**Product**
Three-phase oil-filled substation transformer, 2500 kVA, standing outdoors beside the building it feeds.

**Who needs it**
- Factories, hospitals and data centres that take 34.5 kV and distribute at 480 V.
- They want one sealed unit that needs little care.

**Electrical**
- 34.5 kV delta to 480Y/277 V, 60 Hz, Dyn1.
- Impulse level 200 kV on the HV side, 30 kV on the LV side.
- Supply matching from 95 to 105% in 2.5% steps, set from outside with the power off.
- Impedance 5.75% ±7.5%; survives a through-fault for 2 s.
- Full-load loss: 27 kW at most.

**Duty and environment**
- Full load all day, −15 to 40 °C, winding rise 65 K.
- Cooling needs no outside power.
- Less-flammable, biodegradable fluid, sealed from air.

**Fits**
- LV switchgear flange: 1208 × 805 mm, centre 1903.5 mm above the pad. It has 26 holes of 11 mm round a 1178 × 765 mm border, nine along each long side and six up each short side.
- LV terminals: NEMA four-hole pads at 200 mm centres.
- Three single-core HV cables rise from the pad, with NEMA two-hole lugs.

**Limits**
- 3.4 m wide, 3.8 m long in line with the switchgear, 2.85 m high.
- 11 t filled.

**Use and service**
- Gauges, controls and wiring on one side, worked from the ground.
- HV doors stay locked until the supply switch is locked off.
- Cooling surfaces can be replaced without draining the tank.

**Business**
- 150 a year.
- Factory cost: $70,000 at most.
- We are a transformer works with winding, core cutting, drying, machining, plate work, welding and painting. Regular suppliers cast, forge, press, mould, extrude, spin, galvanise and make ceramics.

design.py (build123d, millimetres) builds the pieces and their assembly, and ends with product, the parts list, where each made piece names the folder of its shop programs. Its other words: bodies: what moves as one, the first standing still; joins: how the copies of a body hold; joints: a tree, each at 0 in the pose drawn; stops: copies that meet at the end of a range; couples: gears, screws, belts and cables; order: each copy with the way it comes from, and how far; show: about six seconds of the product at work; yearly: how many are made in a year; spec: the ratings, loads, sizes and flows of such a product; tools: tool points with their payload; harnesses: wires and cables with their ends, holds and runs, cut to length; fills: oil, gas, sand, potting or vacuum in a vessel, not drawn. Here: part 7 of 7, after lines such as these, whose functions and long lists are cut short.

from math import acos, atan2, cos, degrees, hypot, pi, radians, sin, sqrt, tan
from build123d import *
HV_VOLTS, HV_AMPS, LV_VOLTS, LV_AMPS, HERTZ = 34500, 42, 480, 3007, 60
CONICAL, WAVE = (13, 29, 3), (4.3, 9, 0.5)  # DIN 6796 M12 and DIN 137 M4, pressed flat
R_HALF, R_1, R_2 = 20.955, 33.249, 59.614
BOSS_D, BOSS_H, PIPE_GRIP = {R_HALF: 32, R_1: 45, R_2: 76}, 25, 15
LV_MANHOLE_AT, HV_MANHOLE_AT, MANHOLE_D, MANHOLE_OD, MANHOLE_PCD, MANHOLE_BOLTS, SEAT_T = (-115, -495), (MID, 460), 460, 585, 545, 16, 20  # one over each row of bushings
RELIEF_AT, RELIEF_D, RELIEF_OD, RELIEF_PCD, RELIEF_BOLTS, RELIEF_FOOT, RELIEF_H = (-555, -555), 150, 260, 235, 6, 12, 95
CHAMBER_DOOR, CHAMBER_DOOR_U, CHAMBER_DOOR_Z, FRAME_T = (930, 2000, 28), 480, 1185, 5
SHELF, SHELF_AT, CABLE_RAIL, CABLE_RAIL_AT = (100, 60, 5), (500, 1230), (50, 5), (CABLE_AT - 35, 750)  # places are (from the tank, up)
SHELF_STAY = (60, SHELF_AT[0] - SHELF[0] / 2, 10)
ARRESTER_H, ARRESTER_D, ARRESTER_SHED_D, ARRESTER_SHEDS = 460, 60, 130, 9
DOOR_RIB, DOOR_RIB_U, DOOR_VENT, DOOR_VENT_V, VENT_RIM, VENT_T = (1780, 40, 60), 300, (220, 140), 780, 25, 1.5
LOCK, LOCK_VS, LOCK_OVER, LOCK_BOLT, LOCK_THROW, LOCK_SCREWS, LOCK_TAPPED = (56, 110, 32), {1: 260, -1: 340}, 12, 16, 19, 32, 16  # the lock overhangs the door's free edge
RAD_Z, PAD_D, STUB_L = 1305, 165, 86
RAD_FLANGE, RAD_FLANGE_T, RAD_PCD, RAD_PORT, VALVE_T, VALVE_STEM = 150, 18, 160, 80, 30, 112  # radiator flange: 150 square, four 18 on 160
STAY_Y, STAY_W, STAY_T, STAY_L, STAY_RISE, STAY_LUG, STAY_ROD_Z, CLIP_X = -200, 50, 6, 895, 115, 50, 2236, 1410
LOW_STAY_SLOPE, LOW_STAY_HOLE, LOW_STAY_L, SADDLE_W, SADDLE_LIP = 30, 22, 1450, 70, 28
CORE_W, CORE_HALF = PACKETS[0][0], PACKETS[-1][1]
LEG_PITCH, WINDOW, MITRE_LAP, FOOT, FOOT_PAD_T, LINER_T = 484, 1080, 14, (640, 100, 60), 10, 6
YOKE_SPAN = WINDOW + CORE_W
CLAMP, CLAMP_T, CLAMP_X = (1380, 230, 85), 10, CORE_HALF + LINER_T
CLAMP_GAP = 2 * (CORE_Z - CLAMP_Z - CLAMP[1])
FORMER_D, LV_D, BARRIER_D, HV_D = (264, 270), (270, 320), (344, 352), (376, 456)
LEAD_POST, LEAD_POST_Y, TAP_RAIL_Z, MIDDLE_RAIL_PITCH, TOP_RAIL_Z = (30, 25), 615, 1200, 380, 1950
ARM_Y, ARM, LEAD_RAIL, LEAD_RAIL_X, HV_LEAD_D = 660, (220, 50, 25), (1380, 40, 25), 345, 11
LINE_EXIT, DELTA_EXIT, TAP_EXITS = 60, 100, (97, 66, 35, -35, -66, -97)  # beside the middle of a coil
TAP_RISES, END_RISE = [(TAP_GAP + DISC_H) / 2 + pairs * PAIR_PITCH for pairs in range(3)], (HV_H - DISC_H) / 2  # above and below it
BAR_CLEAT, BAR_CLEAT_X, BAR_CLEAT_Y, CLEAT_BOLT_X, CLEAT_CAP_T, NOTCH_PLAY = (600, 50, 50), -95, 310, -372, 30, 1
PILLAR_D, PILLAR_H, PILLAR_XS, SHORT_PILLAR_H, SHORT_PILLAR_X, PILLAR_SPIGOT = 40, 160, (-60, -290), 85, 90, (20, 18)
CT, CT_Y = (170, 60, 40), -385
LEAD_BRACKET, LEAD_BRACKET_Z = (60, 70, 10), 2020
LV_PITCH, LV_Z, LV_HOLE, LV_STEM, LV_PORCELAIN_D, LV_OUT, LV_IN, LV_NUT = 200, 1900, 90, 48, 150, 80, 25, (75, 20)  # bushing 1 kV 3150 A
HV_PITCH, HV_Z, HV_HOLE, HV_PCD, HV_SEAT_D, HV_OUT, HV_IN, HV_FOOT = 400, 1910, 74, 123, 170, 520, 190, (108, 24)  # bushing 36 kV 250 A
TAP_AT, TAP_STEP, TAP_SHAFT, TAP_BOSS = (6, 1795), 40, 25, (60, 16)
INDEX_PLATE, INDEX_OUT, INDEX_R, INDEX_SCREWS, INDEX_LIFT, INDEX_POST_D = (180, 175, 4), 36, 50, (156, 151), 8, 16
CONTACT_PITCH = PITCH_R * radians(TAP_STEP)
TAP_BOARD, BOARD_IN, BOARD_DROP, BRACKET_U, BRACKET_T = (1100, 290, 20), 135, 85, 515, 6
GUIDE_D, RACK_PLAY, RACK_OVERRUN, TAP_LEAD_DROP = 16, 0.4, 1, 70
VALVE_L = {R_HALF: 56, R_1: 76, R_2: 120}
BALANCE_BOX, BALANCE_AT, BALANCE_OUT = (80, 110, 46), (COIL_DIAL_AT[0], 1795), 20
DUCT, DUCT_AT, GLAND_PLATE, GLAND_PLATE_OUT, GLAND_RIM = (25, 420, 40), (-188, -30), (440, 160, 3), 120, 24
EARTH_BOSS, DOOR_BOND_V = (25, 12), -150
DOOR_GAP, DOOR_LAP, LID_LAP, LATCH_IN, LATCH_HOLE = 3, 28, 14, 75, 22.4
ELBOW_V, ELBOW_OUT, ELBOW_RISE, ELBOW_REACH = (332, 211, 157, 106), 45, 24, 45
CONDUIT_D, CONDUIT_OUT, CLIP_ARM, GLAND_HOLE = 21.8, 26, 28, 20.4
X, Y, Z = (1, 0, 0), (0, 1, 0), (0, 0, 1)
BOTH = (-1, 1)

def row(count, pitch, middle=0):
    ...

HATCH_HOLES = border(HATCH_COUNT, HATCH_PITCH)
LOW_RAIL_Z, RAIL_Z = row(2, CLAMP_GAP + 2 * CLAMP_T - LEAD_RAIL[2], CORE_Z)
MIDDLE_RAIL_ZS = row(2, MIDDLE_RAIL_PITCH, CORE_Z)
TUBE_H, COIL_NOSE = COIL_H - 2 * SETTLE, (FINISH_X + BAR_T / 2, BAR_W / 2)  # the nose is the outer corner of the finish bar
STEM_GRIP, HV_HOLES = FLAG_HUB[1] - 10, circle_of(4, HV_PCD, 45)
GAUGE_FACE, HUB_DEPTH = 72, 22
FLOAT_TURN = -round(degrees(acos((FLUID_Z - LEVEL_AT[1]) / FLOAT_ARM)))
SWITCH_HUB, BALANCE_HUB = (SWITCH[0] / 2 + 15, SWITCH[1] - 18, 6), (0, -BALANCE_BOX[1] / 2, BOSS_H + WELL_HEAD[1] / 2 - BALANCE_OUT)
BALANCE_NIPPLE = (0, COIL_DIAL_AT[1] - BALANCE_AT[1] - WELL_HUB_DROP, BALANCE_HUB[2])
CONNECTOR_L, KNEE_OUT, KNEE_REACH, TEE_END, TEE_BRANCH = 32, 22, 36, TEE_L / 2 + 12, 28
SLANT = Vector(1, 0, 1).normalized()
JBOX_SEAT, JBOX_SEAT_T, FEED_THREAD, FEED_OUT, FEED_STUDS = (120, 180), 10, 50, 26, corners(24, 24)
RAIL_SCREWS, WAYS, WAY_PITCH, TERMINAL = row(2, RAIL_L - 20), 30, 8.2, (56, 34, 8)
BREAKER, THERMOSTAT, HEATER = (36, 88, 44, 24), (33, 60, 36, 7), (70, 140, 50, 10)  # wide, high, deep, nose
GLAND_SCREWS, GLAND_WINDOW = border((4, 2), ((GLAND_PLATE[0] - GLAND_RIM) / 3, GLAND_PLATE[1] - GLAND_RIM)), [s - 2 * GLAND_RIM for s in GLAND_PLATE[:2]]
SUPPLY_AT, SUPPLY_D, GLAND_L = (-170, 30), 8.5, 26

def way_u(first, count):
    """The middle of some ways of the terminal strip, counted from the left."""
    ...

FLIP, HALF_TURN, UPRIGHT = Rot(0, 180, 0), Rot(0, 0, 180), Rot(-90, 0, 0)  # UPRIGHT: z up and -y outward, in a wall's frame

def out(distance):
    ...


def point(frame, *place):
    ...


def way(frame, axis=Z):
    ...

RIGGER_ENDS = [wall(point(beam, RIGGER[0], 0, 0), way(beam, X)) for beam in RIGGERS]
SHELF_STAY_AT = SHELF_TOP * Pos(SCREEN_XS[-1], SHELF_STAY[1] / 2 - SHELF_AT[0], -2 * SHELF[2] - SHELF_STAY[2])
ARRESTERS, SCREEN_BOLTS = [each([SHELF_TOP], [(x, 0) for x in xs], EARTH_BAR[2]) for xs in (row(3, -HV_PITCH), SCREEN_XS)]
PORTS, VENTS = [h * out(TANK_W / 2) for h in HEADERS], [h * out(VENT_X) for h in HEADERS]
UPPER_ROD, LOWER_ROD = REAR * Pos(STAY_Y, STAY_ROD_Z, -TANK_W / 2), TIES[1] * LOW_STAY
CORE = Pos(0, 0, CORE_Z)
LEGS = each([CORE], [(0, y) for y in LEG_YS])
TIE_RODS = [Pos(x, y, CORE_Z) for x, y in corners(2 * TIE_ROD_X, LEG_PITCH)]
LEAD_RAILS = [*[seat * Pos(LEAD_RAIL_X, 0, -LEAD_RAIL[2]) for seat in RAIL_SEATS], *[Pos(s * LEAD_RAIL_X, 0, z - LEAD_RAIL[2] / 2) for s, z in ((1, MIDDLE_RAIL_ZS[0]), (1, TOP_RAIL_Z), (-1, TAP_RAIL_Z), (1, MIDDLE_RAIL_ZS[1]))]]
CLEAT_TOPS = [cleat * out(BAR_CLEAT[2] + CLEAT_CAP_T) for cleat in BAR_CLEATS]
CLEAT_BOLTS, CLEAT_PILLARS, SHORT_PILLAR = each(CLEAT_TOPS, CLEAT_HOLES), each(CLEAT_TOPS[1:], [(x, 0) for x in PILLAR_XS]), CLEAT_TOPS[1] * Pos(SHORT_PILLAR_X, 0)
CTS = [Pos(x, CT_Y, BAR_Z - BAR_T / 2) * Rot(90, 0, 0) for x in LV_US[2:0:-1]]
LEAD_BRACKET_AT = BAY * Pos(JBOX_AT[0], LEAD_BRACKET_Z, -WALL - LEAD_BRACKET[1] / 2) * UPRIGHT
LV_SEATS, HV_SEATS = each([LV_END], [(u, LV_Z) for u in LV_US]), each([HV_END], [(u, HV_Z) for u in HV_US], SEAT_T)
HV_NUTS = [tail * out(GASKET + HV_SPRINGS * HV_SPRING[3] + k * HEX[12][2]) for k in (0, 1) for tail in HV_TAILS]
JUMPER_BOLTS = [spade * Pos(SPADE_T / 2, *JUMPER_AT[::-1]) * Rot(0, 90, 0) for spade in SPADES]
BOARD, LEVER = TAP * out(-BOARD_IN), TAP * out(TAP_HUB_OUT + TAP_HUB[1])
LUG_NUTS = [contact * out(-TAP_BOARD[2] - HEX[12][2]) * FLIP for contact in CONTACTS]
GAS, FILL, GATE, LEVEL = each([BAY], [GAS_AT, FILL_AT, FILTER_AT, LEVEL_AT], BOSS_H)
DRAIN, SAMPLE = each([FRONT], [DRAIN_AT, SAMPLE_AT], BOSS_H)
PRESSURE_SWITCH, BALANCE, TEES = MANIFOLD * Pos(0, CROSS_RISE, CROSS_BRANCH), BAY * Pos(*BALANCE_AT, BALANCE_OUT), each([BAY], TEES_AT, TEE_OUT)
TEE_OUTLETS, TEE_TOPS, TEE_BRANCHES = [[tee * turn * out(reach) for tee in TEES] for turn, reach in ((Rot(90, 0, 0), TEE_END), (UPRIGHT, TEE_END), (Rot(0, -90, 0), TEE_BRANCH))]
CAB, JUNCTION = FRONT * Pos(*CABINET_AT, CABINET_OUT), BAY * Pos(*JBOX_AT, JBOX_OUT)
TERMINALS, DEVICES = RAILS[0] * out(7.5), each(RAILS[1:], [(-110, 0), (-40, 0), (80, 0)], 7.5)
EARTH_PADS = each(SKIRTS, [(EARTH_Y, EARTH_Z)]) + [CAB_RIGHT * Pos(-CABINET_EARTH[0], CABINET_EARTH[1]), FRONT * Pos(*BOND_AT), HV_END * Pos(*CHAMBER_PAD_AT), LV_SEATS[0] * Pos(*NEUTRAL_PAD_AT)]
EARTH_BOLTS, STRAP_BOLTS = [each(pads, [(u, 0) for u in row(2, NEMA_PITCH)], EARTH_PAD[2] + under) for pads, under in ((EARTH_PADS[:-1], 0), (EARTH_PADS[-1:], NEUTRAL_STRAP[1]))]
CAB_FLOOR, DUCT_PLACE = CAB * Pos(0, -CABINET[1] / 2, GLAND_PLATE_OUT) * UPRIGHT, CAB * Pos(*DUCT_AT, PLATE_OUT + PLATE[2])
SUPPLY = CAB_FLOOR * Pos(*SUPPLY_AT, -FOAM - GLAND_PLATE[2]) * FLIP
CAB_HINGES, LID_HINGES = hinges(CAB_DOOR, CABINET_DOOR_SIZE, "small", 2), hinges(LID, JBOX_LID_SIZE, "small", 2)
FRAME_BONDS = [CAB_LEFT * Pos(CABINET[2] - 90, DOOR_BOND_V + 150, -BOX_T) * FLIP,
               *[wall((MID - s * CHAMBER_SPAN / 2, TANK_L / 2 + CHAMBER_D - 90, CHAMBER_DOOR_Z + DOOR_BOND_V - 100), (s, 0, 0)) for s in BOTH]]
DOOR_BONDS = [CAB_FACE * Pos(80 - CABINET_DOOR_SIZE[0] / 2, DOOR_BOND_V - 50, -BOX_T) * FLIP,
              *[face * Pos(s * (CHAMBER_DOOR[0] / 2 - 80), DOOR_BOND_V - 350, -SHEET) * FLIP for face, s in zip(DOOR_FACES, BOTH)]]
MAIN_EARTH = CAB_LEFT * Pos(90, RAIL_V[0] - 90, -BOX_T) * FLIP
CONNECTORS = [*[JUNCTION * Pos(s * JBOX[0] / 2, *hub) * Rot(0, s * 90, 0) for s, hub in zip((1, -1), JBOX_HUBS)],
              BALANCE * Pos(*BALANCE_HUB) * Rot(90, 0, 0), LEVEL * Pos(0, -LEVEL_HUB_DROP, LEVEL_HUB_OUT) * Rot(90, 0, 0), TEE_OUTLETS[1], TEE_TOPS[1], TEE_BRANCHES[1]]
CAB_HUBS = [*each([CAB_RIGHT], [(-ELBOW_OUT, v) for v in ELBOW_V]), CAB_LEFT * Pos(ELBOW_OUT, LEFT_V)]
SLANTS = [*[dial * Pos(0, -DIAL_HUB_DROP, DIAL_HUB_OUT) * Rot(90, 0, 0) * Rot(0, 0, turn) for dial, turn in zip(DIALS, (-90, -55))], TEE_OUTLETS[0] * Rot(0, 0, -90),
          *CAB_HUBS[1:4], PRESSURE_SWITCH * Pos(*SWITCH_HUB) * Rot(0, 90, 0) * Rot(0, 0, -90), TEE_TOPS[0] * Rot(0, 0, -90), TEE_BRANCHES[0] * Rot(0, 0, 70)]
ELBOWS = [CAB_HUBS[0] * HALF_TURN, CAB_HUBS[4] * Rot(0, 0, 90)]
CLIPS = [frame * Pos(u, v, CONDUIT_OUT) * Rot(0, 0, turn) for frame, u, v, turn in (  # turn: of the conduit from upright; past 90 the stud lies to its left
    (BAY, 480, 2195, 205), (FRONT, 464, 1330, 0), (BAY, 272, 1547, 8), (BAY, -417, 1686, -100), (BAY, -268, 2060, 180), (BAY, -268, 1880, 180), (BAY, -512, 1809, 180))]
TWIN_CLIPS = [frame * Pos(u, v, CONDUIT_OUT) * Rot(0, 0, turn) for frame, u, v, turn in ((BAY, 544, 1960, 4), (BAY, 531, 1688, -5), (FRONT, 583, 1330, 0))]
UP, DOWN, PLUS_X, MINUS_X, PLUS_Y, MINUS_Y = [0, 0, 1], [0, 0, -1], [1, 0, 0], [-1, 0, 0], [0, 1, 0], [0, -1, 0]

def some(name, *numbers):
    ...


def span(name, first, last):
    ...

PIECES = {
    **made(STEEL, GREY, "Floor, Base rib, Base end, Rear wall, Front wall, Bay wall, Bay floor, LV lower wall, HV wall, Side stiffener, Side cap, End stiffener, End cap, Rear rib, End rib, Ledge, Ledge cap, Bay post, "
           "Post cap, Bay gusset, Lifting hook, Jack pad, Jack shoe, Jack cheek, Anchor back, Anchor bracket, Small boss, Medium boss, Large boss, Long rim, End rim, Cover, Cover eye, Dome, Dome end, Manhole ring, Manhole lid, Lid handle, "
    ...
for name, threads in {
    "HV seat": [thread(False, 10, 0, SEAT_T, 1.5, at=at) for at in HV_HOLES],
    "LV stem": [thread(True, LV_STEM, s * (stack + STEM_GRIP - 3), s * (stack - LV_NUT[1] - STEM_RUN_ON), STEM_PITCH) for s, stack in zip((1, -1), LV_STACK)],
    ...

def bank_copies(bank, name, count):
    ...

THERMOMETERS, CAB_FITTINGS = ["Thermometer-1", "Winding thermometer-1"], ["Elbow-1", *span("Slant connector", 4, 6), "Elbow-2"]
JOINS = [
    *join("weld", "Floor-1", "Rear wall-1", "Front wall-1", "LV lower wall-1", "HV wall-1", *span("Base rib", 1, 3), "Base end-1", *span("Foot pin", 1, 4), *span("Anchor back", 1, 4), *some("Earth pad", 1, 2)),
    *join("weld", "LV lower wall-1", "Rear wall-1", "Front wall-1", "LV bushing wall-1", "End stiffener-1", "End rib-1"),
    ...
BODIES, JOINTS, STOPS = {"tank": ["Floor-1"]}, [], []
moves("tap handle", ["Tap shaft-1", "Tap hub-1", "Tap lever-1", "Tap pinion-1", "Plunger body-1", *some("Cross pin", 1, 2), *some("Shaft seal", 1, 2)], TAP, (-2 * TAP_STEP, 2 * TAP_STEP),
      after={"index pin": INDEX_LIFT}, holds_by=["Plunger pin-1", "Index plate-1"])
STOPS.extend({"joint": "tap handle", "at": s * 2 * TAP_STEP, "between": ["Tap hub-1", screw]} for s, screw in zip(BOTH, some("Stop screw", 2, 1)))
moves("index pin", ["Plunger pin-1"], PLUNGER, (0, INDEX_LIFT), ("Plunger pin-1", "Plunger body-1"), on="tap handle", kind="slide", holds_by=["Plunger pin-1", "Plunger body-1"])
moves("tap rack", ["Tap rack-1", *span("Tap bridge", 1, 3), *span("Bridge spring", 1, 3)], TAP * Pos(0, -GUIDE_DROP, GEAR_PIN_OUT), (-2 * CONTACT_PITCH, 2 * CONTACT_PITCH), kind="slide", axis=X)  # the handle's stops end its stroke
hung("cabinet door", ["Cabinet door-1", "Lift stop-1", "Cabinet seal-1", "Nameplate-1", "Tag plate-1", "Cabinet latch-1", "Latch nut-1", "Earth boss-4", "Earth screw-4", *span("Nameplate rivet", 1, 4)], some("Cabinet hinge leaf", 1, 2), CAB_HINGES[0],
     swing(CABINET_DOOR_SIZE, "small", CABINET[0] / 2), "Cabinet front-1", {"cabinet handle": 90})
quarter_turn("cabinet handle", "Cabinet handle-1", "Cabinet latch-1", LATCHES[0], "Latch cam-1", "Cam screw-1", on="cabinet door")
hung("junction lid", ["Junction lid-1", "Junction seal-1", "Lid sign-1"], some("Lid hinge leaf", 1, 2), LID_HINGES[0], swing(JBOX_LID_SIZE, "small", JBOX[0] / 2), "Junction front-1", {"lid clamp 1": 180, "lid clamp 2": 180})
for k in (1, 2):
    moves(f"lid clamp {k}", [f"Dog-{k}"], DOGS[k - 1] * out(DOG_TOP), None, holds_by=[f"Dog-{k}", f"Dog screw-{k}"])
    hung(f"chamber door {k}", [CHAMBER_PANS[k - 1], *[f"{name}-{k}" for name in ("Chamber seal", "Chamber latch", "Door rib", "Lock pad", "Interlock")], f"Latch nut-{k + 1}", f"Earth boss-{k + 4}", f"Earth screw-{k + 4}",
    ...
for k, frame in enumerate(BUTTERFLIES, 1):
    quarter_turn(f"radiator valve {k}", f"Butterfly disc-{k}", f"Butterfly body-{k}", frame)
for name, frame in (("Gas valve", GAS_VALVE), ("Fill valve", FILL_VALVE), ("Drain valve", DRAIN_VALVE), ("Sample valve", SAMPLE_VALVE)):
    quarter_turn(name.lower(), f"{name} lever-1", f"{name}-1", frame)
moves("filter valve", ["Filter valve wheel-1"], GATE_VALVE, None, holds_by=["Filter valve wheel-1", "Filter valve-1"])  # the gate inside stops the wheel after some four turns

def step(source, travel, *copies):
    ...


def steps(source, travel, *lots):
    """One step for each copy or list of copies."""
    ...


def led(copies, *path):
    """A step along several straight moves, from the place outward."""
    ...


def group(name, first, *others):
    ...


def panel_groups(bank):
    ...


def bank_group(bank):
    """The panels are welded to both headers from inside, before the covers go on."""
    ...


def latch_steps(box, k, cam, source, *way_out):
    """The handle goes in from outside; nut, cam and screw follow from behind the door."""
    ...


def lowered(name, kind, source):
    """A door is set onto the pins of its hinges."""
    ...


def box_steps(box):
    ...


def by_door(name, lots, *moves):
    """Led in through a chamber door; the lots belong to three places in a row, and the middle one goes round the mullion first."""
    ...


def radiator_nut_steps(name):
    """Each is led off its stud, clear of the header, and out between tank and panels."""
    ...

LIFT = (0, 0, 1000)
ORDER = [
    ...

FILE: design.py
    led(span("LV flag", 5, 8), (0, STEM_GRIP, 0), LIFT), step(MINUS_Y, 800, *span("LV flag", 1, 4)),
    led(span("Pinch bolt", 1, 6), (-70, 0, 0), (0, -800, 0)), led(span("Pinch bolt", 7, 14), (70, 0, 0), LIFT), step(UP, 600, *span("LV link", 1, 4)),
    led(some("Nut plate", 1, 2, 3, 4, 6), (LV_PITCH / 2, 0, 0), LIFT), led("Nut plate-5", (0, LV_PITCH / 2, 0), LIFT), led(some("Nut plate", 7, 8), (-LV_PITCH / 2, 0, 0), LIFT),
    step(UP, 600, *span("Link bolt", 1, 16), *span("Bar bolt", 1, 16)),
    *[group(f"HV stem {k}", f"HV stem-{k}", *steps(PLUS_Y, 100, f"HV cap-{k}", f"HV spade-{k}"), *steps(MINUS_Y, 850, [f"HV cap gasket-{k}", f"HV cap stop-{k}"], f"Stem sleeve-{k}")) for k in (1, 2, 3)],
    *[group(f"HV bushing {k}", f"HV porcelain-{k}", step(PLUS_Y, 850, f"@HV stem {k}"), *steps(MINUS_Y, 100, f"HV washer-{k}", f"HV spring pack-{k}", *some("HV terminal nut", k, k + 3))) for k in (1, 2, 3)],
    *[s for name in ("HV wall gasket", "HV wall stop") for s in by_door(name, ([1], [2], [3]), (0, 100, 0))],
    led("@HV bushing 2", (0, 300, 0), (HV_PITCH, 0, 0), (0, 1300, 0)), *steps(PLUS_Y, 1500, "@HV bushing 1", "@HV bushing 3"),
    *[s for name in ("HV cushion", "HV clamp") for lots, rise in ((([1], [2], [3]), 120), (([4], [5], [6]), -120)) for s in by_door(name, lots, (0, 30, 0), (0, 0, rise))],

    *by_door("HV clamp nut", ([1, 2], [5, 6], [9, 10]), (0, 25, 0), (0, 0, 120)), *by_door("HV clamp nut", ([3, 4], [7, 8], [11, 12]), (0, 25, 0), (0, 0, -120)),
    step(MINUS_X, 200, "Feedthrough-1", "Level gauge-1"), led("Level float-1", way(LEVEL * Rot(0, 0, FLOAT_TURN), (0, 30, 0)), LIFT),

    # Cover
    group("cover", "Cover-1", *steps(UP, 150, [*span("Cover eye", 1, 4), "Dome-1", "Relief seat-1", *span("Outrigger pad", 1, 4)], some("Dome end", 1, 2), some("Manhole ring", 1, 2)), step(DOWN, 150, *some("Cover rib", 1, 2))),
    *[group(f"manhole lid {k}", f"Manhole lid-{k}", step(UP, 50, *bank_copies(k - 1, "Lid handle", 2))) for k in (1, 2)],
    *[group(f"outrigger {k}", f"Outrigger-{k}", *steps(way(end), 100, f"Outrigger end-{k}", f"Outrigger stop-{k}"), step(way(end, DOWN), 50, f"Outrigger bolt-{k + 8}")) for k, end in enumerate(RIGGER_ENDS, 1)],
    *steps(UP, 250, "@cover", [*some("Manhole gasket", 1, 2), "Relief gasket-1"], "@manhole lid 1", "@manhole lid 2", ["Relief device-1", "Relief flag-1"],
           [*span("Manhole bolt", 1, 2 * MANHOLE_BOLTS), *span("Relief bolt", 1, RELIEF_BOLTS)], "@outrigger 1", "@outrigger 2"),
    led(some("Outrigger bolt", 1, 3, 6, 8), (0, 0, 30), (0, -80, 0)), led(some("Outrigger bolt", 2, 4, 5, 7), (0, 0, 30), (0, 80, 0)),

    # Radiators
    *panel_groups(0), bank_group(0), *panel_groups(1), bank_group(1),
    step(PLUS_X, 500, *some("Hook sign", 1, 2)),
    *steps(PLUS_X, 250, span("Radiator stud", 1, 16), span("Radiator gasket", 1, 4), "@bank 1", "@bank 2"),
    *radiator_nut_steps("Radiator washer"), *radiator_nut_steps("Radiator nut"),
    group("stay", "Stay bar-1", step(MINUS_Y, 30, "Stay cheek-1"), step(PLUS_Y, 30, "Stay cheek-2")),
    led("@stay", (60, 0, 0), LIFT), led("Stay bolt-1", (70, 0, 0), (0, -STAY_Y, 0), LIFT),
    *steps(PLUS_X, 450, "Upper stay rod-1", "Stay buffer-1", "Stay washer-1", "Stay nut-3", some("Tie angle", 1, 2), span("Tie bolt", 1, 4)),
    *[led(lot, (-40, 0, 0), (0, 0, 400)) for lot in ("Stay nut-1", some("Tie nut", 1, 2), some("Tie nut", 5, 6))],
    *[led(lot, (-40, 0, 0), (0, 0, -40), (0, -200, 0)) for lot in (some("Tie nut", 3, 4), some("Tie nut", 7, 8))],
    *steps(PLUS_X, 130, "Upper stay hook-1", "Stay washer-3", "Stay nut-5", "Stay nut-7"),
    led("Stay nut-2", way(LOWER_ROD, (0, 0, 40)), (0, 0, 200), (1300, 0, 0)), step(way(LOWER_ROD), LOW_STAY_L, "Lower stay rod-1"),
    *steps(way(LOWER_ROD), 120, "Lower stay hook-1", "Stay buffer-2", "Stay washer-2", "Stay nut-4", "Stay nut-6"),

    # Instruments
    step(MINUS_X, 30, *some("Hook sign", 3, 4), *some("Tap sign", 1, 2)),
    *steps(MINUS_X, 300, THERMOMETERS, ["Filter valve-1", "Filter valve wheel-1"], *[[f"{name} valve-1", f"{name} valve lever-1"] for name in ("Gas", "Fill", "Drain", "Sample")],
           ["Filter plug-1", "Gas manifold-1", "Fill plug-1", "Drain plug-1", "Sample plug-1"], "Pressure gauge-1", [*some("Thermometer guard", 1, 2), "Level guard-1", "Gauge guard-1"]),
    step(UP, 100, "Pressure switch-1"), step(MINUS_Y, 40, "Slant connector-7"), *steps(DOWN, 25, "Balance box-1", span("Connector", 3, 5) + span("Slant connector", 1, 3)),
    step(UP, 25, "Connector-6", "Slant connector-8"), step(PLUS_Y, 25, "Connector-7", "Slant connector-9"),

    # Junction box and cabinet
    step(MINUS_Y, 30, "Connector-1"), step(PLUS_Y, 30, "Connector-2"), led("Conduit nut-6", (0, 60, 0), (-200, 0, 0)), led("Conduit nut-7", (0, -60, 0), (-200, 0, 0)),
    group("mounting plate", "Mounting plate-1", *steps(MINUS_X, 100, [*some("DIN rail", 1, 2), "Wire duct-1"], [*span("Rail screw", 1, 4), *some("Duct screw", 1, 2)], ["Terminal strip-1", "Breaker-1", "Thermostat-1", "Heater-1"])),
    group("cabinet", "Cabinet shell-1", step(MINUS_X, 350, *span("Plate post", 1, 4), *some("Earth boss", 1, 7)), *box_steps("Cabinet"), step(UP, 50, "Drip shield-1", "Cabinet flange-2"), step(DOWN, 50, "Cabinet flange-1"), step(MINUS_Y, 30, "Earth pad-3"),
          step(MINUS_X, 50, *some("Cabinet hinge post", 1, 2)), led(span("Clinch nut", 1, len(GLAND_SCREWS)), (0, 0, 60), (-400, 0, 0)), step(MINUS_Y, 30, *CAB_FITTINGS[:4]),
          step(PLUS_Y, 30, "Elbow-2"), led(span("Conduit nut", 1, 4), (0, 80, 0), (0, 0, -20), (-400, 0, 0)), led("Conduit nut-5", (0, -80, 0), (0, 0, -20), (-400, 0, 0))),
    *steps(MINUS_X, 600, "@cabinet", "@mounting plate", span("Plate screw", 1, 4), some("Cabinet bolt", 1, 3)), led(some("Cabinet bolt", 2, 4), (-200, 0, 0), (0, 0, 40), (-300, 0, 0)),
    *[s for k, pad in enumerate(EARTH_PADS[:-1]) for s in steps(way(pad), 40 if k < 4 else 1300, bank_copies(k, "Earth washer", 2), bank_copies(k, "Earth bolt", 2))],
    led(some("Earth screw", 1, 7), (0, -60, 0), (-400, 0, 0)),

    # Terminals and arresters
    *steps(MINUS_Y, 700, "Neutral strap-1", some("Strap washer", 1, 2), some("Strap bolt", 1, 2)), led(some("Neutral bolt", 1, 2), (-80, 0, 0), (0, -700, 0)),
    *by_door("Jumper bolt", ([1], [2], [3]), (-50, 0, 0), (0, 0, -60)), *by_door("Jumper nut", ([1], [2], [3]), (40, 0, 0), (0, 0, -60)),
    *by_door("Arrester", ([1], [2], [3]), (0, 0, 50), (0, 150, 0)), *by_door("Arrester nut", ([1], [2], [3]), (0, 0, 40)),
    *by_door("Earth bar washer", ([5], [6], [7]), (0, 0, -90)), *by_door("Shelf nut", ([1], [2], [3]), (0, 0, -90)),
    *[led(span(name, 1, 4), (0, 0, 50), (0, 900, 0)) for name in ("Earth bar washer", "Screen bolt")], led(span("Shelf nut", 4, 7), (0, 0, -90), (0, 900, 0)),
    *[led(f"Earth screw-{k + 1}", way(FRAME_BONDS[k], (0, 0, 120)), (0, 300, 0)) for k in (1, 2)],

    # Doors and covers
    group("junction lid", "Junction lid-1", step(PLUS_Y, 30, *some("Lid hinge leaf", 1, 2)), step(MINUS_X, 30, "Lid sign-1"), step(PLUS_X, 30, "Junction seal-1")),
    group("cabinet door", "Cabinet door-1", step(PLUS_Y, 30, *some("Cabinet hinge leaf", 1, 2)), *steps(PLUS_X, 50, ["Earth boss-4", "Lift stop-1"], ["Earth screw-4", "Cabinet seal-1"]), *steps(MINUS_X, 50, ["Nameplate-1", "Tag plate-1"], span("Nameplate rivet", 1, 4))),
    lowered("junction lid", "small", MINUS_X), *steps(MINUS_X, 50, some("Dog", 1, 2), some("Dog washer", 1, 2), some("Dog screw", 1, 2)),
    {**lowered("cabinet door", "small", MINUS_X), "turn": {"at": point(CAB_HINGES[0]), "axis": DOWN, "angle": 90}},  # hung open, and swung shut
    *latch_steps("Cabinet", 1, 1, MINUS_X, (90, 100, 0), (0, 0, -450)),
    group("gland plate", "Gland plate-1", step(DOWN, 50, "Supply gland-1"), step(UP, 50, "Gland nut-1")), *steps(DOWN, 60, "Gland gasket-1", "@gland plate", span("Gland screw", 1, len(GLAND_SCREWS))),
    *by_door("Entry plate", ([1], [2], [3]), (0, 0, 400)), *by_door("Entry bolt", (range(1, 5), range(5, 9), range(9, 13)), (0, 0, 400)),
    *[s for k, hand in zip((1, 2), BOTH) for s in (
        lowered(f"chamber door {k}", "large", PLUS_Y), *latch_steps("Chamber", k, k + 1, PLUS_Y, (hand * (LATCH_IN - CHAMBER_DOOR[0] / 2), 0, -DOOR_VENT_V), (0, 300, 0)),
        led(f"Earth screw-{k + 4}", (0, -100, 0), (hand * (CHAMBER_DOOR[0] / 2 - 80), 0, 350 - DOOR_BOND_V - DOOR_VENT_V), (0, 300, 0)),
        led([f"Interlock-{k}", f"Interlock bolt-{k}"], (-30 * hand, 0, 0), (0, 100, 0)),
        led(bank_copies(k - 1, "Lock screw", 2), (0, -100, 0), (hand * (LATCH_IN - CHAMBER_DOOR[0] / 2), 0, DOOR_VENT_V - LOCK_VS[-hand]), (0, 300, 0)))],  # fitted with the door open
    *steps(PLUS_Y, 50, span("Door vent", 1, 4), span("Vent rivet", 1, 16)),
    *steps(DOWN, 100, "Hatch gasket-1", ["Throat hatch-1", "Breather-1"], span("Hatch bolt", 1, len(HATCH_HOLES))),
    *steps(MINUS_Y, 100, "Throat gasket-1", "Blanking sheet-1"), step(PLUS_Y, 70, *span("Blanking bolt", 1, 4)), *steps(MINUS_Y, 100, span("Blanking washer", 1, 4), span("Blanking nut", 1, 4)),
]

# Wiring
# 34.5 kV, 42 A from the site's cables on three spades: stems, line leads and delta links feed the HV windings, six tap leads and a bridge join the two windings of a phase,
#   and a lead joins each spade to its arrester, which discharges through the earth bar and its bond to the tank.
# Dyn1. From -x the bushings are H1, H2, H3 and X0, X1, X2, X3. Top to bottom, coil 3 lies from H1 to H3 and feeds X1, coil 2 from H2 to H1 (X2), coil 1 from H3 to H2 (X3).
# 480 V, 3007 A leaves on four flags; the neutral is earthed by a strap that can be taken off.
# 120 V, 6 A from the station's supply comes through the gland plate to ways 1 to 3 of the terminal strip, and through the breaker and thermostat to the 100 W heater.
# Dry contacts, each with its earth in liquid-tight conduit: level gauge on ways 4 to 7, thermometers on 17 to 24, pressure switch on 27 to 30.
# 5 A from each current transformer: the first (ways 25, 26) is linked to the calibrating resistor (15, 16) and the heater in the winding thermometer's well, which lie in parallel;
#   the second (8, 9) is shorted until a meter is wired. Each has its shorting slide where it reaches the strip, and one side earthed there.

GRIPS = {
    **{f"Connector-{k}": (frame * out(CONNECTOR_L - 10), Z) for k, frame in enumerate(CONNECTORS, 1)},
    **{f"Slant connector-{k}": (frame * out(KNEE_OUT) * Pos(SLANT * (KNEE_REACH - 10)), SLANT) for k, frame in enumerate(SLANTS, 1)},
    **{f"Elbow-{k}": (frame * Pos(ELBOW_REACH - 10, 0, ELBOW_RISE), X) for k, frame in enumerate(ELBOWS, 1)},
    **{f"Conduit clip-{k}": (frame, Y) for k, frame in enumerate(CLIPS, 1)},
}
HOLDS = {
    **{name: {"by": name, "at": point(frame), "along": way(frame, axis)} for name, (frame, axis) in GRIPS.items()},
    **{f"{name} {k}": {"by": f"Twin clip-{k}", "at": point(clip, s * CLIP_ARM, 0), "along": way(clip, Y)} for k, clip in enumerate(TWIN_CLIPS, 1) for name, s in zip(("left", "right"), BOTH)},
    **{f"fork {k}": {"at": point(tee, 0, -30), "along": UP} for k, tee in enumerate(TEES, 1)},
    "heater fork": {"at": point(DEVICES[1], 50, -125, 20), "along": MINUS_Y},
}


def leads(copy, fitting):
    """A unit's screw terminals, behind its conduit hub."""
    return {"on": copy, "by": "screw", "at": point(fitting, 0, 0, -HUB_DEPTH), "out": way(fitting), "row": way(fitting, Y), "pitch": 3.6}


def rail_terminals(copy, frame, side, pitch):
    return {"on": copy, "by": "ferrule", "at": point(frame, 0, 0, 20), "out": [0, 0, side], "row": MINUS_Y, "pitch": pitch}


def terminals(first, count, side=1):
    """Ways of the terminal strip, on its upper or lower side."""
    return rail_terminals("Terminal strip-1", TERMINALS * Pos(way_u(first, count), side * TERMINAL[0] / 2), side, WAY_PITCH)


def studs(side, end=FEED_OUT):
    return {"on": "Feedthrough-1", "by": "screw", "at": point(JUNCTION, side * FEED_STUDS[-1][0], 0, end), "out": MINUS_X if end > 0 else PLUS_X, "row": UP, "pitch": 2 * FEED_STUDS[-1][1]}


def conduit(*via):
    return {"via": list(via), "cover": "grey conduit 16"}


def dressed(start, *via, **cover):
    """Wires bent by hand, and cut to length in place."""
    return {"via": [start, 0, *via], "dressed": True, **cover}


def contact(net, source, first=1):
    """The earth of an instrument's case, then common, make and break of its changeover contact."""
    return [["PE", f"{source}.1", f"strip.{first}", "AWG16 green-yellow"],
            *[[f"{net} {pole}", f"{source}.{k + 1}", f"strip.{first + k}", f"AWG16 {colour}", 0.5] for k, (pole, colour) in enumerate((("C", "black"), ("NO", "red"), ("NC", "blue")), 1)]]


def secondary(net, source, first=1, to="strip", skin=""):
    return [[f"{net} S{k + 1}", f"{source}.{k + 1}", f"{to}.{first + k}", f"AWG14 {colour} {skin}".strip(), 5] for k, colour in enumerate(("black", "white"))]


def to_strip(entry, *places):
    """From a fitting's knee through places (y, z) in the cabinet."""
    knee = point(CAB_HUBS[entry - 1], 0, 0, KNEE_OUT if "Slant" in CAB_FITTINGS[entry - 1] else ELBOW_RISE)
    return dressed(CAB_FITTINGS[entry - 1], knee, *[[knee[0], y, z] for y, z in places], "strip")


def harness(name, ends, wires, *runs):
    held = [stop for run in runs for stop in run["via"] if isinstance(stop, str) and stop in HOLDS]
    return {"name": name, "after": "Plate screw-4", "ends": ends, "holds": {hold: HOLDS[hold] for hold in held}, "runs": list(runs), "wires": wires}


HV_LANE = LEAD_RAIL_X - (LEAD_RAIL[1] + HV_LEAD_D) / 2
LEAD_RESTS = {"Lead rail-6": [LEAD_RAIL_X, BAR_CLEAT_Y - BAR_CLEAT[1], TOP_RAIL_Z + (LEAD_RAIL[2] + HV_LEAD_D) / 2], "Short pillar-1": point(SHORT_PILLAR, 0, 0, SHORT_PILLAR_H + HV_LEAD_D / 2),
              **{f"Cleat pillar-{k}": point(foot, 0, 0, PILLAR_H + HV_LEAD_D / 2) for k, foot in enumerate(CLEAT_PILLARS, 1)}}
LOW_LANE, HIGH_LANE = LOW_RAIL_Z + (LEAD_RAIL[2] + HV_LEAD_D) / 2, LEAD_RESTS["Cleat pillar-1"][2]


def coil_end(k, side, beside, rise):
    """An exit on the outer turn of a disc of coil k, in its lower or upper HV winding, joined before tanking."""
    (x, y), radius = (COIL_NOSE, (HV_D[1] - LV_D[1]) / 2) if side > 0 else ((0, 0), HV_D[1] / 2)
    at = point(LEGS[k - 1], x + side * sqrt(radius ** 2 - (abs(beside) - y) ** 2), beside, rise)
    return {"on": f"HV winding-{k + 3 * (rise > 0)}", "by": "solder", "after": "Short pillar-1", "at": at, "out": [side, 0, 0]}  # brazed by torch


def in_lane(end):
    return [end["out"][0] * HV_LANE, *end["at"][1:]]


def hv_lead(name, after, start, end, via, **ties):
    """Soft copper in a crepe paper sleeve, taped to a lead rail."""
    return {"name": name, "after": after, "ends": {"start": start, "end": end}, "holds": ties, "runs": [dressed("start", in_lane(start), *via, "end", cover="brown sleeve")],
            "wires": [[name, "start.1", "end.1", "25 mm2 brown", HV_AMPS]]}  # paper is its only insulation, not plastic


def rail_tie(rail, y, along=UP):
    """Where a rising lead crosses a rail."""
    x, _, z = point(LEAD_RAILS[rail - 1], 0, 0, LEAD_RAIL[2] / 2)
    return {"by": "tape", "on": f"Lead rail-{rail}", "at": [HV_LANE * x / LEAD_RAIL_X, y, z], "along": along}


def through(ties):
    return [stop for name in ties for stop in (name, 0)]


def tap_lead(k, tap):
    """The contacts belong to the upper and the lower winding in turn, so each step of the bridge takes 2.5% of the turns out. The lead's lug lies between two nuts, and comes off for untanking."""
    number = 6 * (3 - k) + tap
    start, end = coil_end(k, -1, TAP_EXITS[tap - 1], BOTH[tap % 2] * TAP_RISES[(tap - 1) // 2]), eyelet(f"Lug nut-{number}", 12, LUG_NUTS[number - 1], DOWN)
    ties, under = {"low": rail_tie(7, start["at"][1]), "high": rail_tie(2, start["at"][1])}, point(LUG_NUTS[number - 1], 0, -TAP_LEAD_DROP, HV_LEAD_D / 2)
    return hv_lead(f"Tap lead {k}/{tap}", "Brace nut-4", start, end, [*through(ties), [*in_lane(start)[:2], under[2]], under], **ties)


def line_lead(k, coil, end, *rests):
    """From the top (1) or the bottom (-1) of a coil, over rests that leave the lifting lugs free, to the bushing Hk."""
    start, at = coil_end(coil, 1, -end * LINE_EXIT, end * END_RISE), point(HV_NUTS[6 - k], 0, 7, 0)
    ties = {f"rail {rail}": rail_tie(rail, start["at"][1]) for rail in ((1, 6) if end > 0 else (5, 8, 1, 6))}
    stops = [[*in_lane(start)[:2], HIGH_LANE], *[LEAD_RESTS[name] for name in rests], [at[0], at[1] - 30, HIGH_LANE]]
    tops = {name: {"by": "tape", "on": name, "at": top, "along": list((Vector(after[:2]) - Vector(before[:2])).normalized())} for name, before, top, after in zip(rests, stops, stops[1:], stops[2:])}
    return hv_lead(f"Line lead {k}", "Feedthrough-1", start, {"on": f"HV terminal nut-{7 - k}", "by": "ring M12", "at": at, "out": [0, -0.28, 0.96], "row": MINUS_Y},
                   [*through(ties), stops[0], *through(tops), stops[-1]], **ties, **tops)


def delta_link(k):
    """From the bottom of a winding aslant to the top of the next; the last goes along the lower rail to the first, and rises there."""
    start, end = coil_end(k, 1, DELTA_EXIT, -END_RISE), coil_end(k % 3 + 1, 1, -DELTA_EXIT, END_RISE)
    (_, near, _), (_, far, top) = start["at"], end["at"]
    lean = (far - near) / (2 * END_RISE) * (k < 3)
    rising = {name: rail_tie(rail, round(far + lean * (z - top)), list(Vector(0, lean, 1).normalized())) for name, rail, z in zip(("lower", "upper"), (5, 8), MIDDLE_RAIL_ZS)}
    level = {f"tie {n}": {"by": "tape", "on": "Lead rail-3", "at": [LEAD_RAIL_X, y, LOW_LANE], "along": MINUS_Y} for n, y in enumerate(row(4, -330), 1) if k == 3}
    along = [[LEAD_RAIL_X, near, LOW_LANE], *through(level), [LEAD_RAIL_X, far, LOW_LANE]] if level else []
    return hv_lead(f"Delta link {k}", "Short pillar-1", start, end, [*along, *through(rising), in_lane(end)], **level, **rising)


def ct_lead(k, side):
    """Along the bar cleat, over the tap board and up the bay wall to the feedthrough."""
    top, inner, cleat = point(CTS[k - 1], 0, CT[1] / 2), studs(side, -JBOX_SEAT_T - 12), point(CLEAT_TOPS[0], CLEAT_BOLT_X, side * (4 - BAR_CLEAT[1] / 2), 4)
    over = point(BOARD, BAR_CLEAT_Y / 2 + side * 35, TAP_BOARD[1] / 2 - BOARD_DROP + 4, -TAP_BOARD[2] / 2)
    beside = point(LEAD_BRACKET_AT, side * (LEAD_BRACKET[0] / 2 + 4), 15, LEAD_BRACKET[2] / 2)
    ties = {name: {"by": "tape", "on": copy, "at": at, "along": along} for name, copy, at, along in (
        ("cleat", "Bar cleat cap-1", cleat, MINUS_X), ("board", "Tap board-1", over, MINUS_X), ("wall", "Lead bracket-1", beside, UP))}
    return {"name": f"CT lead {k}", "after": "Feedthrough-1", "ends": {"ct": {"on": f"Current transformer-{k}", "by": "screw", "at": top, "out": UP, "row": PLUS_X, "pitch": 16}, "studs": inner}, "holds": ties,
            "runs": [dressed("ct", [*top[:2], top[2] + 45], [cleat[0] + 40, *cleat[1:]], "cleat", 0, "board", 0, [beside[0], *over[1:]], "wall", 0, [beside[0], *inner["at"][1:]], "studs")],
            "wires": secondary(f"CT{k}", "ct", to="studs", skin="PTFE")}


def eyelet(copy, size, frame, leaves):
    """A ring terminal under the head or nut that stands on a frame."""
    return {"on": copy, "by": f"ring M{size}", "at": list(frame.position + Vector(leaves) * (size / 2 + 1) * ("nut" in copy)), "out": leaves, "row": way(frame)}


def single(name, start, end, run, wire, net="PE", **more):
    return {"name": name, "ends": {"start": start, "end": end}, "runs": [run], "wires": [[net, "start.1", "end.1", wire]], **more}


def door_bond(k, name, length):
    """Hangs in a loop beside the hinges."""
    fixed, moving = [frame * out(EARTH_BOSS[1]) for frame in (FRAME_BONDS[k - 1], DOOR_BONDS[k - 1])]
    return single(name, eyelet(f"Earth screw-{k}", 6, fixed, DOWN), eyelet(f"Earth screw-{k + 3}", 6, moving, UP), ["start", length, point(moving, 0, 110, 110), "end"], "4 mm2 green-yellow flex")


def arrester_lead(k):
    """Stays in the plane of its phase."""
    top, bolt = ARRESTERS[k - 1] * out(ARRESTER_H), JUMPER_BOLTS[k - 1]
    return single(f"Arrester lead {k}", eyelet(f"Jumper bolt-{k}", 12, bolt, DOWN), eyelet(f"Arrester nut-{k}", 12, top, PLUS_Y),
                  dressed("start", [*point(bolt, 0, 0, 5)[:2], point(top, 0, 0, 5)[2]], "end"), "16 mm2 black flex", f"H{4 - k}", after="Shelf nut-7")


def strip_link(name, first, second, count, drop, *wires):
    """Joins ways on the lower side of the terminal strip."""
    ends = {"a": terminals(first, count, -1), "b": terminals(second, count, -1)}
    return harness(name, ends, list(wires), dressed("a", *[[*end["at"][:2], end["at"][2] - drop] for end in ends.values()], "b"))


HARNESSES = [
    *[lead for k in (1, 2, 3) for lead in (delta_link(k), *[tap_lead(k, tap) for tap in range(1, 7)])],
    line_lead(1, 3, 1, *some("Cleat pillar", 1, 2)), line_lead(2, 2, 1, "Lead rail-6", "Short pillar-1"), line_lead(3, 3, -1),
    ct_lead(1, 1), ct_lead(2, -1),
    *[arrester_lead(k) for k in (1, 2, 3)],
    single("Earth bar bond", eyelet("Screen bolt-4", 12, SCREEN_BOLTS[3] * out(CONICAL[2]), MINUS_Y), eyelet("Earth bolt-9", 12, EARTH_BOLTS[8], PLUS_X),
           dressed("start", "stay", 0, point(SCREEN_BOLTS[3], 0, 25 - SHELF_AT[0], 0), "end"), "50 mm2 green-yellow flex", after="Shelf nut-7",
           holds={"stay": {"tie": "Shelf stay-1", "at": point(SHELF_STAY_AT, 0, 0, SHELF_STAY[2] + 7), "along": MINUS_Y}}),
    door_bond(1, "Cabinet door bond", 335), door_bond(2, "Left door bond", 430), door_bond(3, "Right door bond", 430),
    {"name": "Station supply", "after": "Gland screw-1",
     "ends": {"mains": {"by": "open", "at": point(SUPPLY, 0, 0, GLAND_L + 25), "out": UP}, "strip": terminals(1, 3)},
     "holds": {"gland": {"by": "Supply gland-1", "at": point(SUPPLY, 0, 0, GLAND_L - 10), "along": UP}},
     "runs": [["mains", 35, "gland"],
              dressed("gland", point(SUPPLY, 0, 0, -50), *[point(DUCT_PLACE, 0, v, 27) for v in (-DUCT[1] / 2 - 15, DUCT[1] / 2 + 90)], point(TERMINALS, -13.5 * WAY_PITCH, 100, 20), "strip", **{"in": "Wire duct-1"})],
     "cables": [{"kind": "3x2.5 cable", "d": SUPPLY_D, "from": "mains", "to": "strip", "cores": [["L", "1", "1", "black", 1], ["N", "2", "2", "white", 1], ["PE", "3", "3", "green-yellow"]]}]},
    single("Main earth", terminals(3, 1, -1), eyelet("Earth screw-7", 6, MAIN_EARTH * out(EARTH_BOSS[1]), UP),
           dressed("start", point(TERMINALS, -12.5 * WAY_PITCH, -55, 20), point(TERMINALS, -12.5 * WAY_PITCH, -55, 65), point(MAIN_EARTH, 0, 35, EARTH_BOSS[1] + 3), "end"), "AWG14 green-yellow", after="Earth screw-7"),
    strip_link("Winding CT link", 15, 25, 2, 45, ["CT1 S1", "a.1", "b.1", "AWG14 black", 5], ["CT1 S2", "a.2", "b.2", "AWG14 white", 5]),
    harness("Heater supply", {"strip": terminals(1, 2, -1), "breaker": rail_terminals("Breaker-1", DEVICES[0] * Pos(0, BREAKER[1] / 2), 1, 18)},
            [["L", "strip.1", "breaker.1", "AWG14 black", 1], ["N", "strip.2", "breaker.2", "AWG14 white", 1]], dressed("strip", "breaker", cover="sleeve")),
    harness("Heater", {name.lower(): rail_terminals(f"{name}-1", frame * Pos(0, -size[1] / 2), -1, pitch)
                       for name, frame, size, pitch in zip(("Breaker", "Thermostat", "Heater"), DEVICES, (BREAKER, THERMOSTAT, HEATER), (18, 8, 8))},
            [["L fused", "breaker.1", "thermostat.1", "AWG14 black", 1], ["L switched", "thermostat.2", "heater.1", "AWG14 red", 1], ["N fused", "breaker.2", "heater.2", "AWG14 white", 1]],
            dressed("breaker", point(DEVICES[0], 0, -125, 20), "heater fork"), dressed("thermostat", point(DEVICES[1], 0, -125, 20), "heater fork"), dressed("heater fork", point(DEVICES[2], 0, -125, 20), "heater")),
    harness("Pressure switch", {"switch": leads("Pressure switch-1", SLANTS[6]), "strip": terminals(27, 4)}, contact("63P", "switch"),
            dressed("switch", "Slant connector-7"),
            conduit("Slant connector-7", 295, [-870, -420, 2330], "Conduit clip-1", 258, "right 1", 280, "right 2", 666, [-806, -550, 1550], [-780, -565, 1455], [-690, -580, 1430], [-510, -605, 1445],
                    "right 3", 510, [-440, -605, 1200], [-465, -545, 1110], [-520, -465, 1080], "Slant connector-6"),
            to_strip(4, (-210, 1094), (-210, 1225), (-160, 1225))),
    harness("Winding CT", {"studs": studs(1), "strip": terminals(25, 2)}, secondary("CT1", "studs"),
            dressed("studs", [-892, -35, 2185], point(CONNECTORS[0], 0, 0, -45), "Connector-1"),
            conduit("Connector-1", 517, [-870, -265, 2175], [-810, -440, 2120], "left 1", 278, "left 2", 677, [-806, -485, 1570], [-785, -490, 1460], [-700, -505, 1425], [-510, -540, 1440],
                    "left 3", 420, [-440, -550, 1235], [-475, -505, 1155], [-530, -440, 1130], "Slant connector-5"),
            to_strip(3, (-235, 1145), (-235, 1245), (-130, 1245))),
    harness("Thermometers", {"oil": leads("Thermometer-1", SLANTS[0]), "winding": leads("Winding thermometer-1", SLANTS[1]), "strip": terminals(17, 8)}, contact("26Q", "oil") + contact("49", "winding", 5),
            dressed("oil", "Slant connector-1"), conduit("Slant connector-1", 143, "Slant connector-8"), dressed("Slant connector-8", point(TEE_TOPS[0]), "fork 1"),
            dressed("winding", "Slant connector-2"), conduit("Slant connector-2", 265, "Slant connector-9"), dressed("Slant connector-9", point(TEE_BRANCHES[0]), point(TEES[0], -8), "fork 1"), dressed("fork 1", "Slant connector-3"),
            conduit("Slant connector-3", 450, [-720, -440, 1400], [-510, -455, 1440], "Conduit clip-2", 315, [-440, -465, 1265], [-470, -455, 1210], [-530, -410, 1190], "Slant connector-4"),
            to_strip(2, (-262, 1199), (-262, 1270), (-90, 1270))),
    harness("Calibrating resistor", {"resistor": leads("Balance box-1", CONNECTORS[2]), "strip": terminals(15, 2)}, secondary("CT1", "resistor"),
            dressed("resistor", "Connector-3"), conduit("Connector-3", 176, "Conduit clip-3", 350, [-815, -300, 1440], [-770, -325, 1350], "Elbow-1"), to_strip(1, (-48, 1320))),
    harness("Thermal image", {"resistor": leads("Balance box-1", BALANCE * Pos(0, BALANCE_BOX[1] / 2, BALANCE_HUB[2]) * UPRIGHT * HALF_TURN), "well": leads("Winding thermometer-1", BALANCE * Pos(*BALANCE_NIPPLE) * Rot(90, 0, 0))},
            secondary("CT1", "resistor", to="well"), dressed("resistor", "well")),
    harness("Level gauge and metering CT", {"level": leads("Level gauge-1", CONNECTORS[3]), "studs": studs(-1), "strip": terminals(4, 6)}, contact("71Q", "level") + secondary("CT2", "studs", 5),
            dressed("studs", [-885, -5, 2205], point(CONNECTORS[1], 0, 0, -60), "Connector-2"),
            conduit("Connector-2", 380, [-880, 215, 2280], [-845, 270, 2195], "Conduit clip-5", 182, "Conduit clip-6", 112, "Connector-6"), dressed("Connector-6", "fork 2"),
            dressed("level", "Connector-4"), conduit("Connector-4", 113, "Conduit clip-7", 174, "Conduit clip-4", 100, "Connector-7"), dressed("Connector-7", point(TEES[1], -8), "fork 2"), dressed("fork 2", "Connector-5"),
            conduit("Connector-5", 405, [-795, 255, 1465], [-730, 240, 1425], [-640, 232, 1400], "Elbow-2"), to_strip(5, (22, 1258))),
    {"name": "Core earth", "after": "Tie rod nut-4",
     "ends": {"core": {"on": "Yoke-2", "by": "weld", "at": point(CORE, 20, -LEG_PITCH / 2, (YOKE_SPAN + CORE_W) / 2), "out": UP},  # a strip tucked between the sheets
              "clamp": {"on": "Tie rod nut-7", "by": "ring M20", "at": point(TIE_RODS[2], -11, 0, CLAMP_GAP / 2 + CLAMP[1]), "out": MINUS_X, "row": UP}},
     "runs": [dressed("core", [20, -LEG_PITCH / 2, 1810], [100, -LEG_PITCH / 2, 1778], "clamp")], "wires": [["PE", "core.1", "clamp.1", "16 mm2 green-yellow PTFE"]]},
    single("Cabinet bond", eyelet("Earth bolt-6", 12, EARTH_BOLTS[5], PLUS_X), eyelet("Earth bolt-8", 12, EARTH_BOLTS[7], MINUS_Y), dressed("start", [-490, -335, 635], [-440, -250, 605], "end"), "50 mm2 black flex"),
]


def mate(copy, face, frame):
    return [copy, face, point(frame), way(frame)]


product = {
    "name": "Liquid-filled substation transformer 2500 kVA",
    "yearly": 150,
    "pieces": PIECES,

    "bodies": BODIES,
    "joins": JOINS,
    "joints": JOINTS,
    "stops": STOPS,
    "couples": [{"follows": "tap rack", "drive": "tap handle", "ratio": CONTACT_PITCH / TAP_STEP, "between": ["Tap rack-1", "Tap pinion-1"]}],
    "order": ORDER,
    "harnesses": HARNESSES,
    "show": [
        {"move": {"index pin": INDEX_LIFT, "cabinet handle": 90, **{f"{name} {k}": at for name, at in (("lid clamp", 180), ("chamber handle", 90), ("interlock", -LOCK_THROW)) for k in (1, 2)}}, "seconds": 0.8},
        {"move": {"cabinet door": 120, "junction lid": 110, "chamber door 1": 120, "chamber door 2": 120}, "seconds": 1.8},
        {"move": {"tap handle": 2 * TAP_STEP, **{f"radiator valve {k}": 90 for k in range(1, 5)}}, "seconds": 1},
        {"move": {"tap handle": -2 * TAP_STEP}, "seconds": 1.6},
        {"move": {"tap handle": 0, **{f"radiator valve {k}": 0 for k in range(1, 5)}}, "seconds": 1},
        {"move": {"index pin": 0}, "seconds": 0.3},
    ],
    "fills": [{"in": "Floor-1", "of": "natural ester oil", "litres": 2340}],
    "spec": {
        "size": [2972, 3480, 2565], "grams": 10007000,  # with its fluid
        "volts": HV_VOLTS, "amps": LV_AMPS, "hz": HERTZ, "ka": 51, "bil_kv": 200,  # the voltages are the HV side's, the currents the LV side's
        "watts_lost": 24500, "cooling": "KNAN", "hot": {"Heater-1": 85},
        "loads": [{"in": "Floor-1", "bar": 0.69}, {"joint": "tap handle", "newton_metres": 35},  # a hand's full force on the lever
                  *[{"on": hook, "newtons": share, "way": UP} for hook, share in zip(span("Lifting hook", 1, 4), (29100, 38000, 17400, 13400))]],  # the weight lies toward the radiators and the HV chamber
        "work": [{"drive": "tap handle", "by": "hand", "out": "tap rack", "travel": round(4 * CONTACT_PITCH, 1), "newtons": 100}],
        "flows": [*[{"of": "oil", "bar": 0.69, "in": point(PORTS[k - 1]), "out": point(PORTS[k]), "open": {f"radiator valve {k}": 0, f"radiator valve {k + 1}": 0}} for k in (1, 3)],
                  *[{"of": "oil", "bar": 0.69, "in": point(seat), "out": point(seat, 0, 0, VALVE_L[size] - PIPE_GRIP - 2), "open": {valve: 90}, "shut": {valve: 0}, "bore": round(size / 2)}
                    for valve, seat, size in (("fill valve", FILL, R_HALF), ("drain valve", DRAIN, R_2))]],
        "mates": [mate("LV bushing wall-1", "tank hole 1/3150", LV_SEATS[0]), mate("LV porcelain-1", "bushing 1/3150", LV_SEATS[0] * FLIP),
                  mate("HV seat-1", "tank hole 24/250", HV_SEATS[0]), mate("HV porcelain-1", "bushing 24/250", HV_SEATS[0] * FLIP),  # one seat from 12 to 36 kV
                  ["LV flag-1", "NEMA pad 4"], ["Earth pad-1", "NEMA pad 2"], ["HV spade-1", "NEMA pad 2"], ["Radiator flange-1", "radiator"], mate("Butterfly body-1", "radiator seat", PORTS[0] * out(STUB_L + VALVE_T)),
                  ["DIN rail-1", "DIN rail"], mate("Cabinet shell-1", "gland hole M20", ELBOWS[0])],
        "swap": {"pull": UP, "grip": "Lifting hook-1", "release": "anchor bolts, throat bolts and cable lugs", "live": False, "tools": True},  # lifted by all four hooks
    },
}
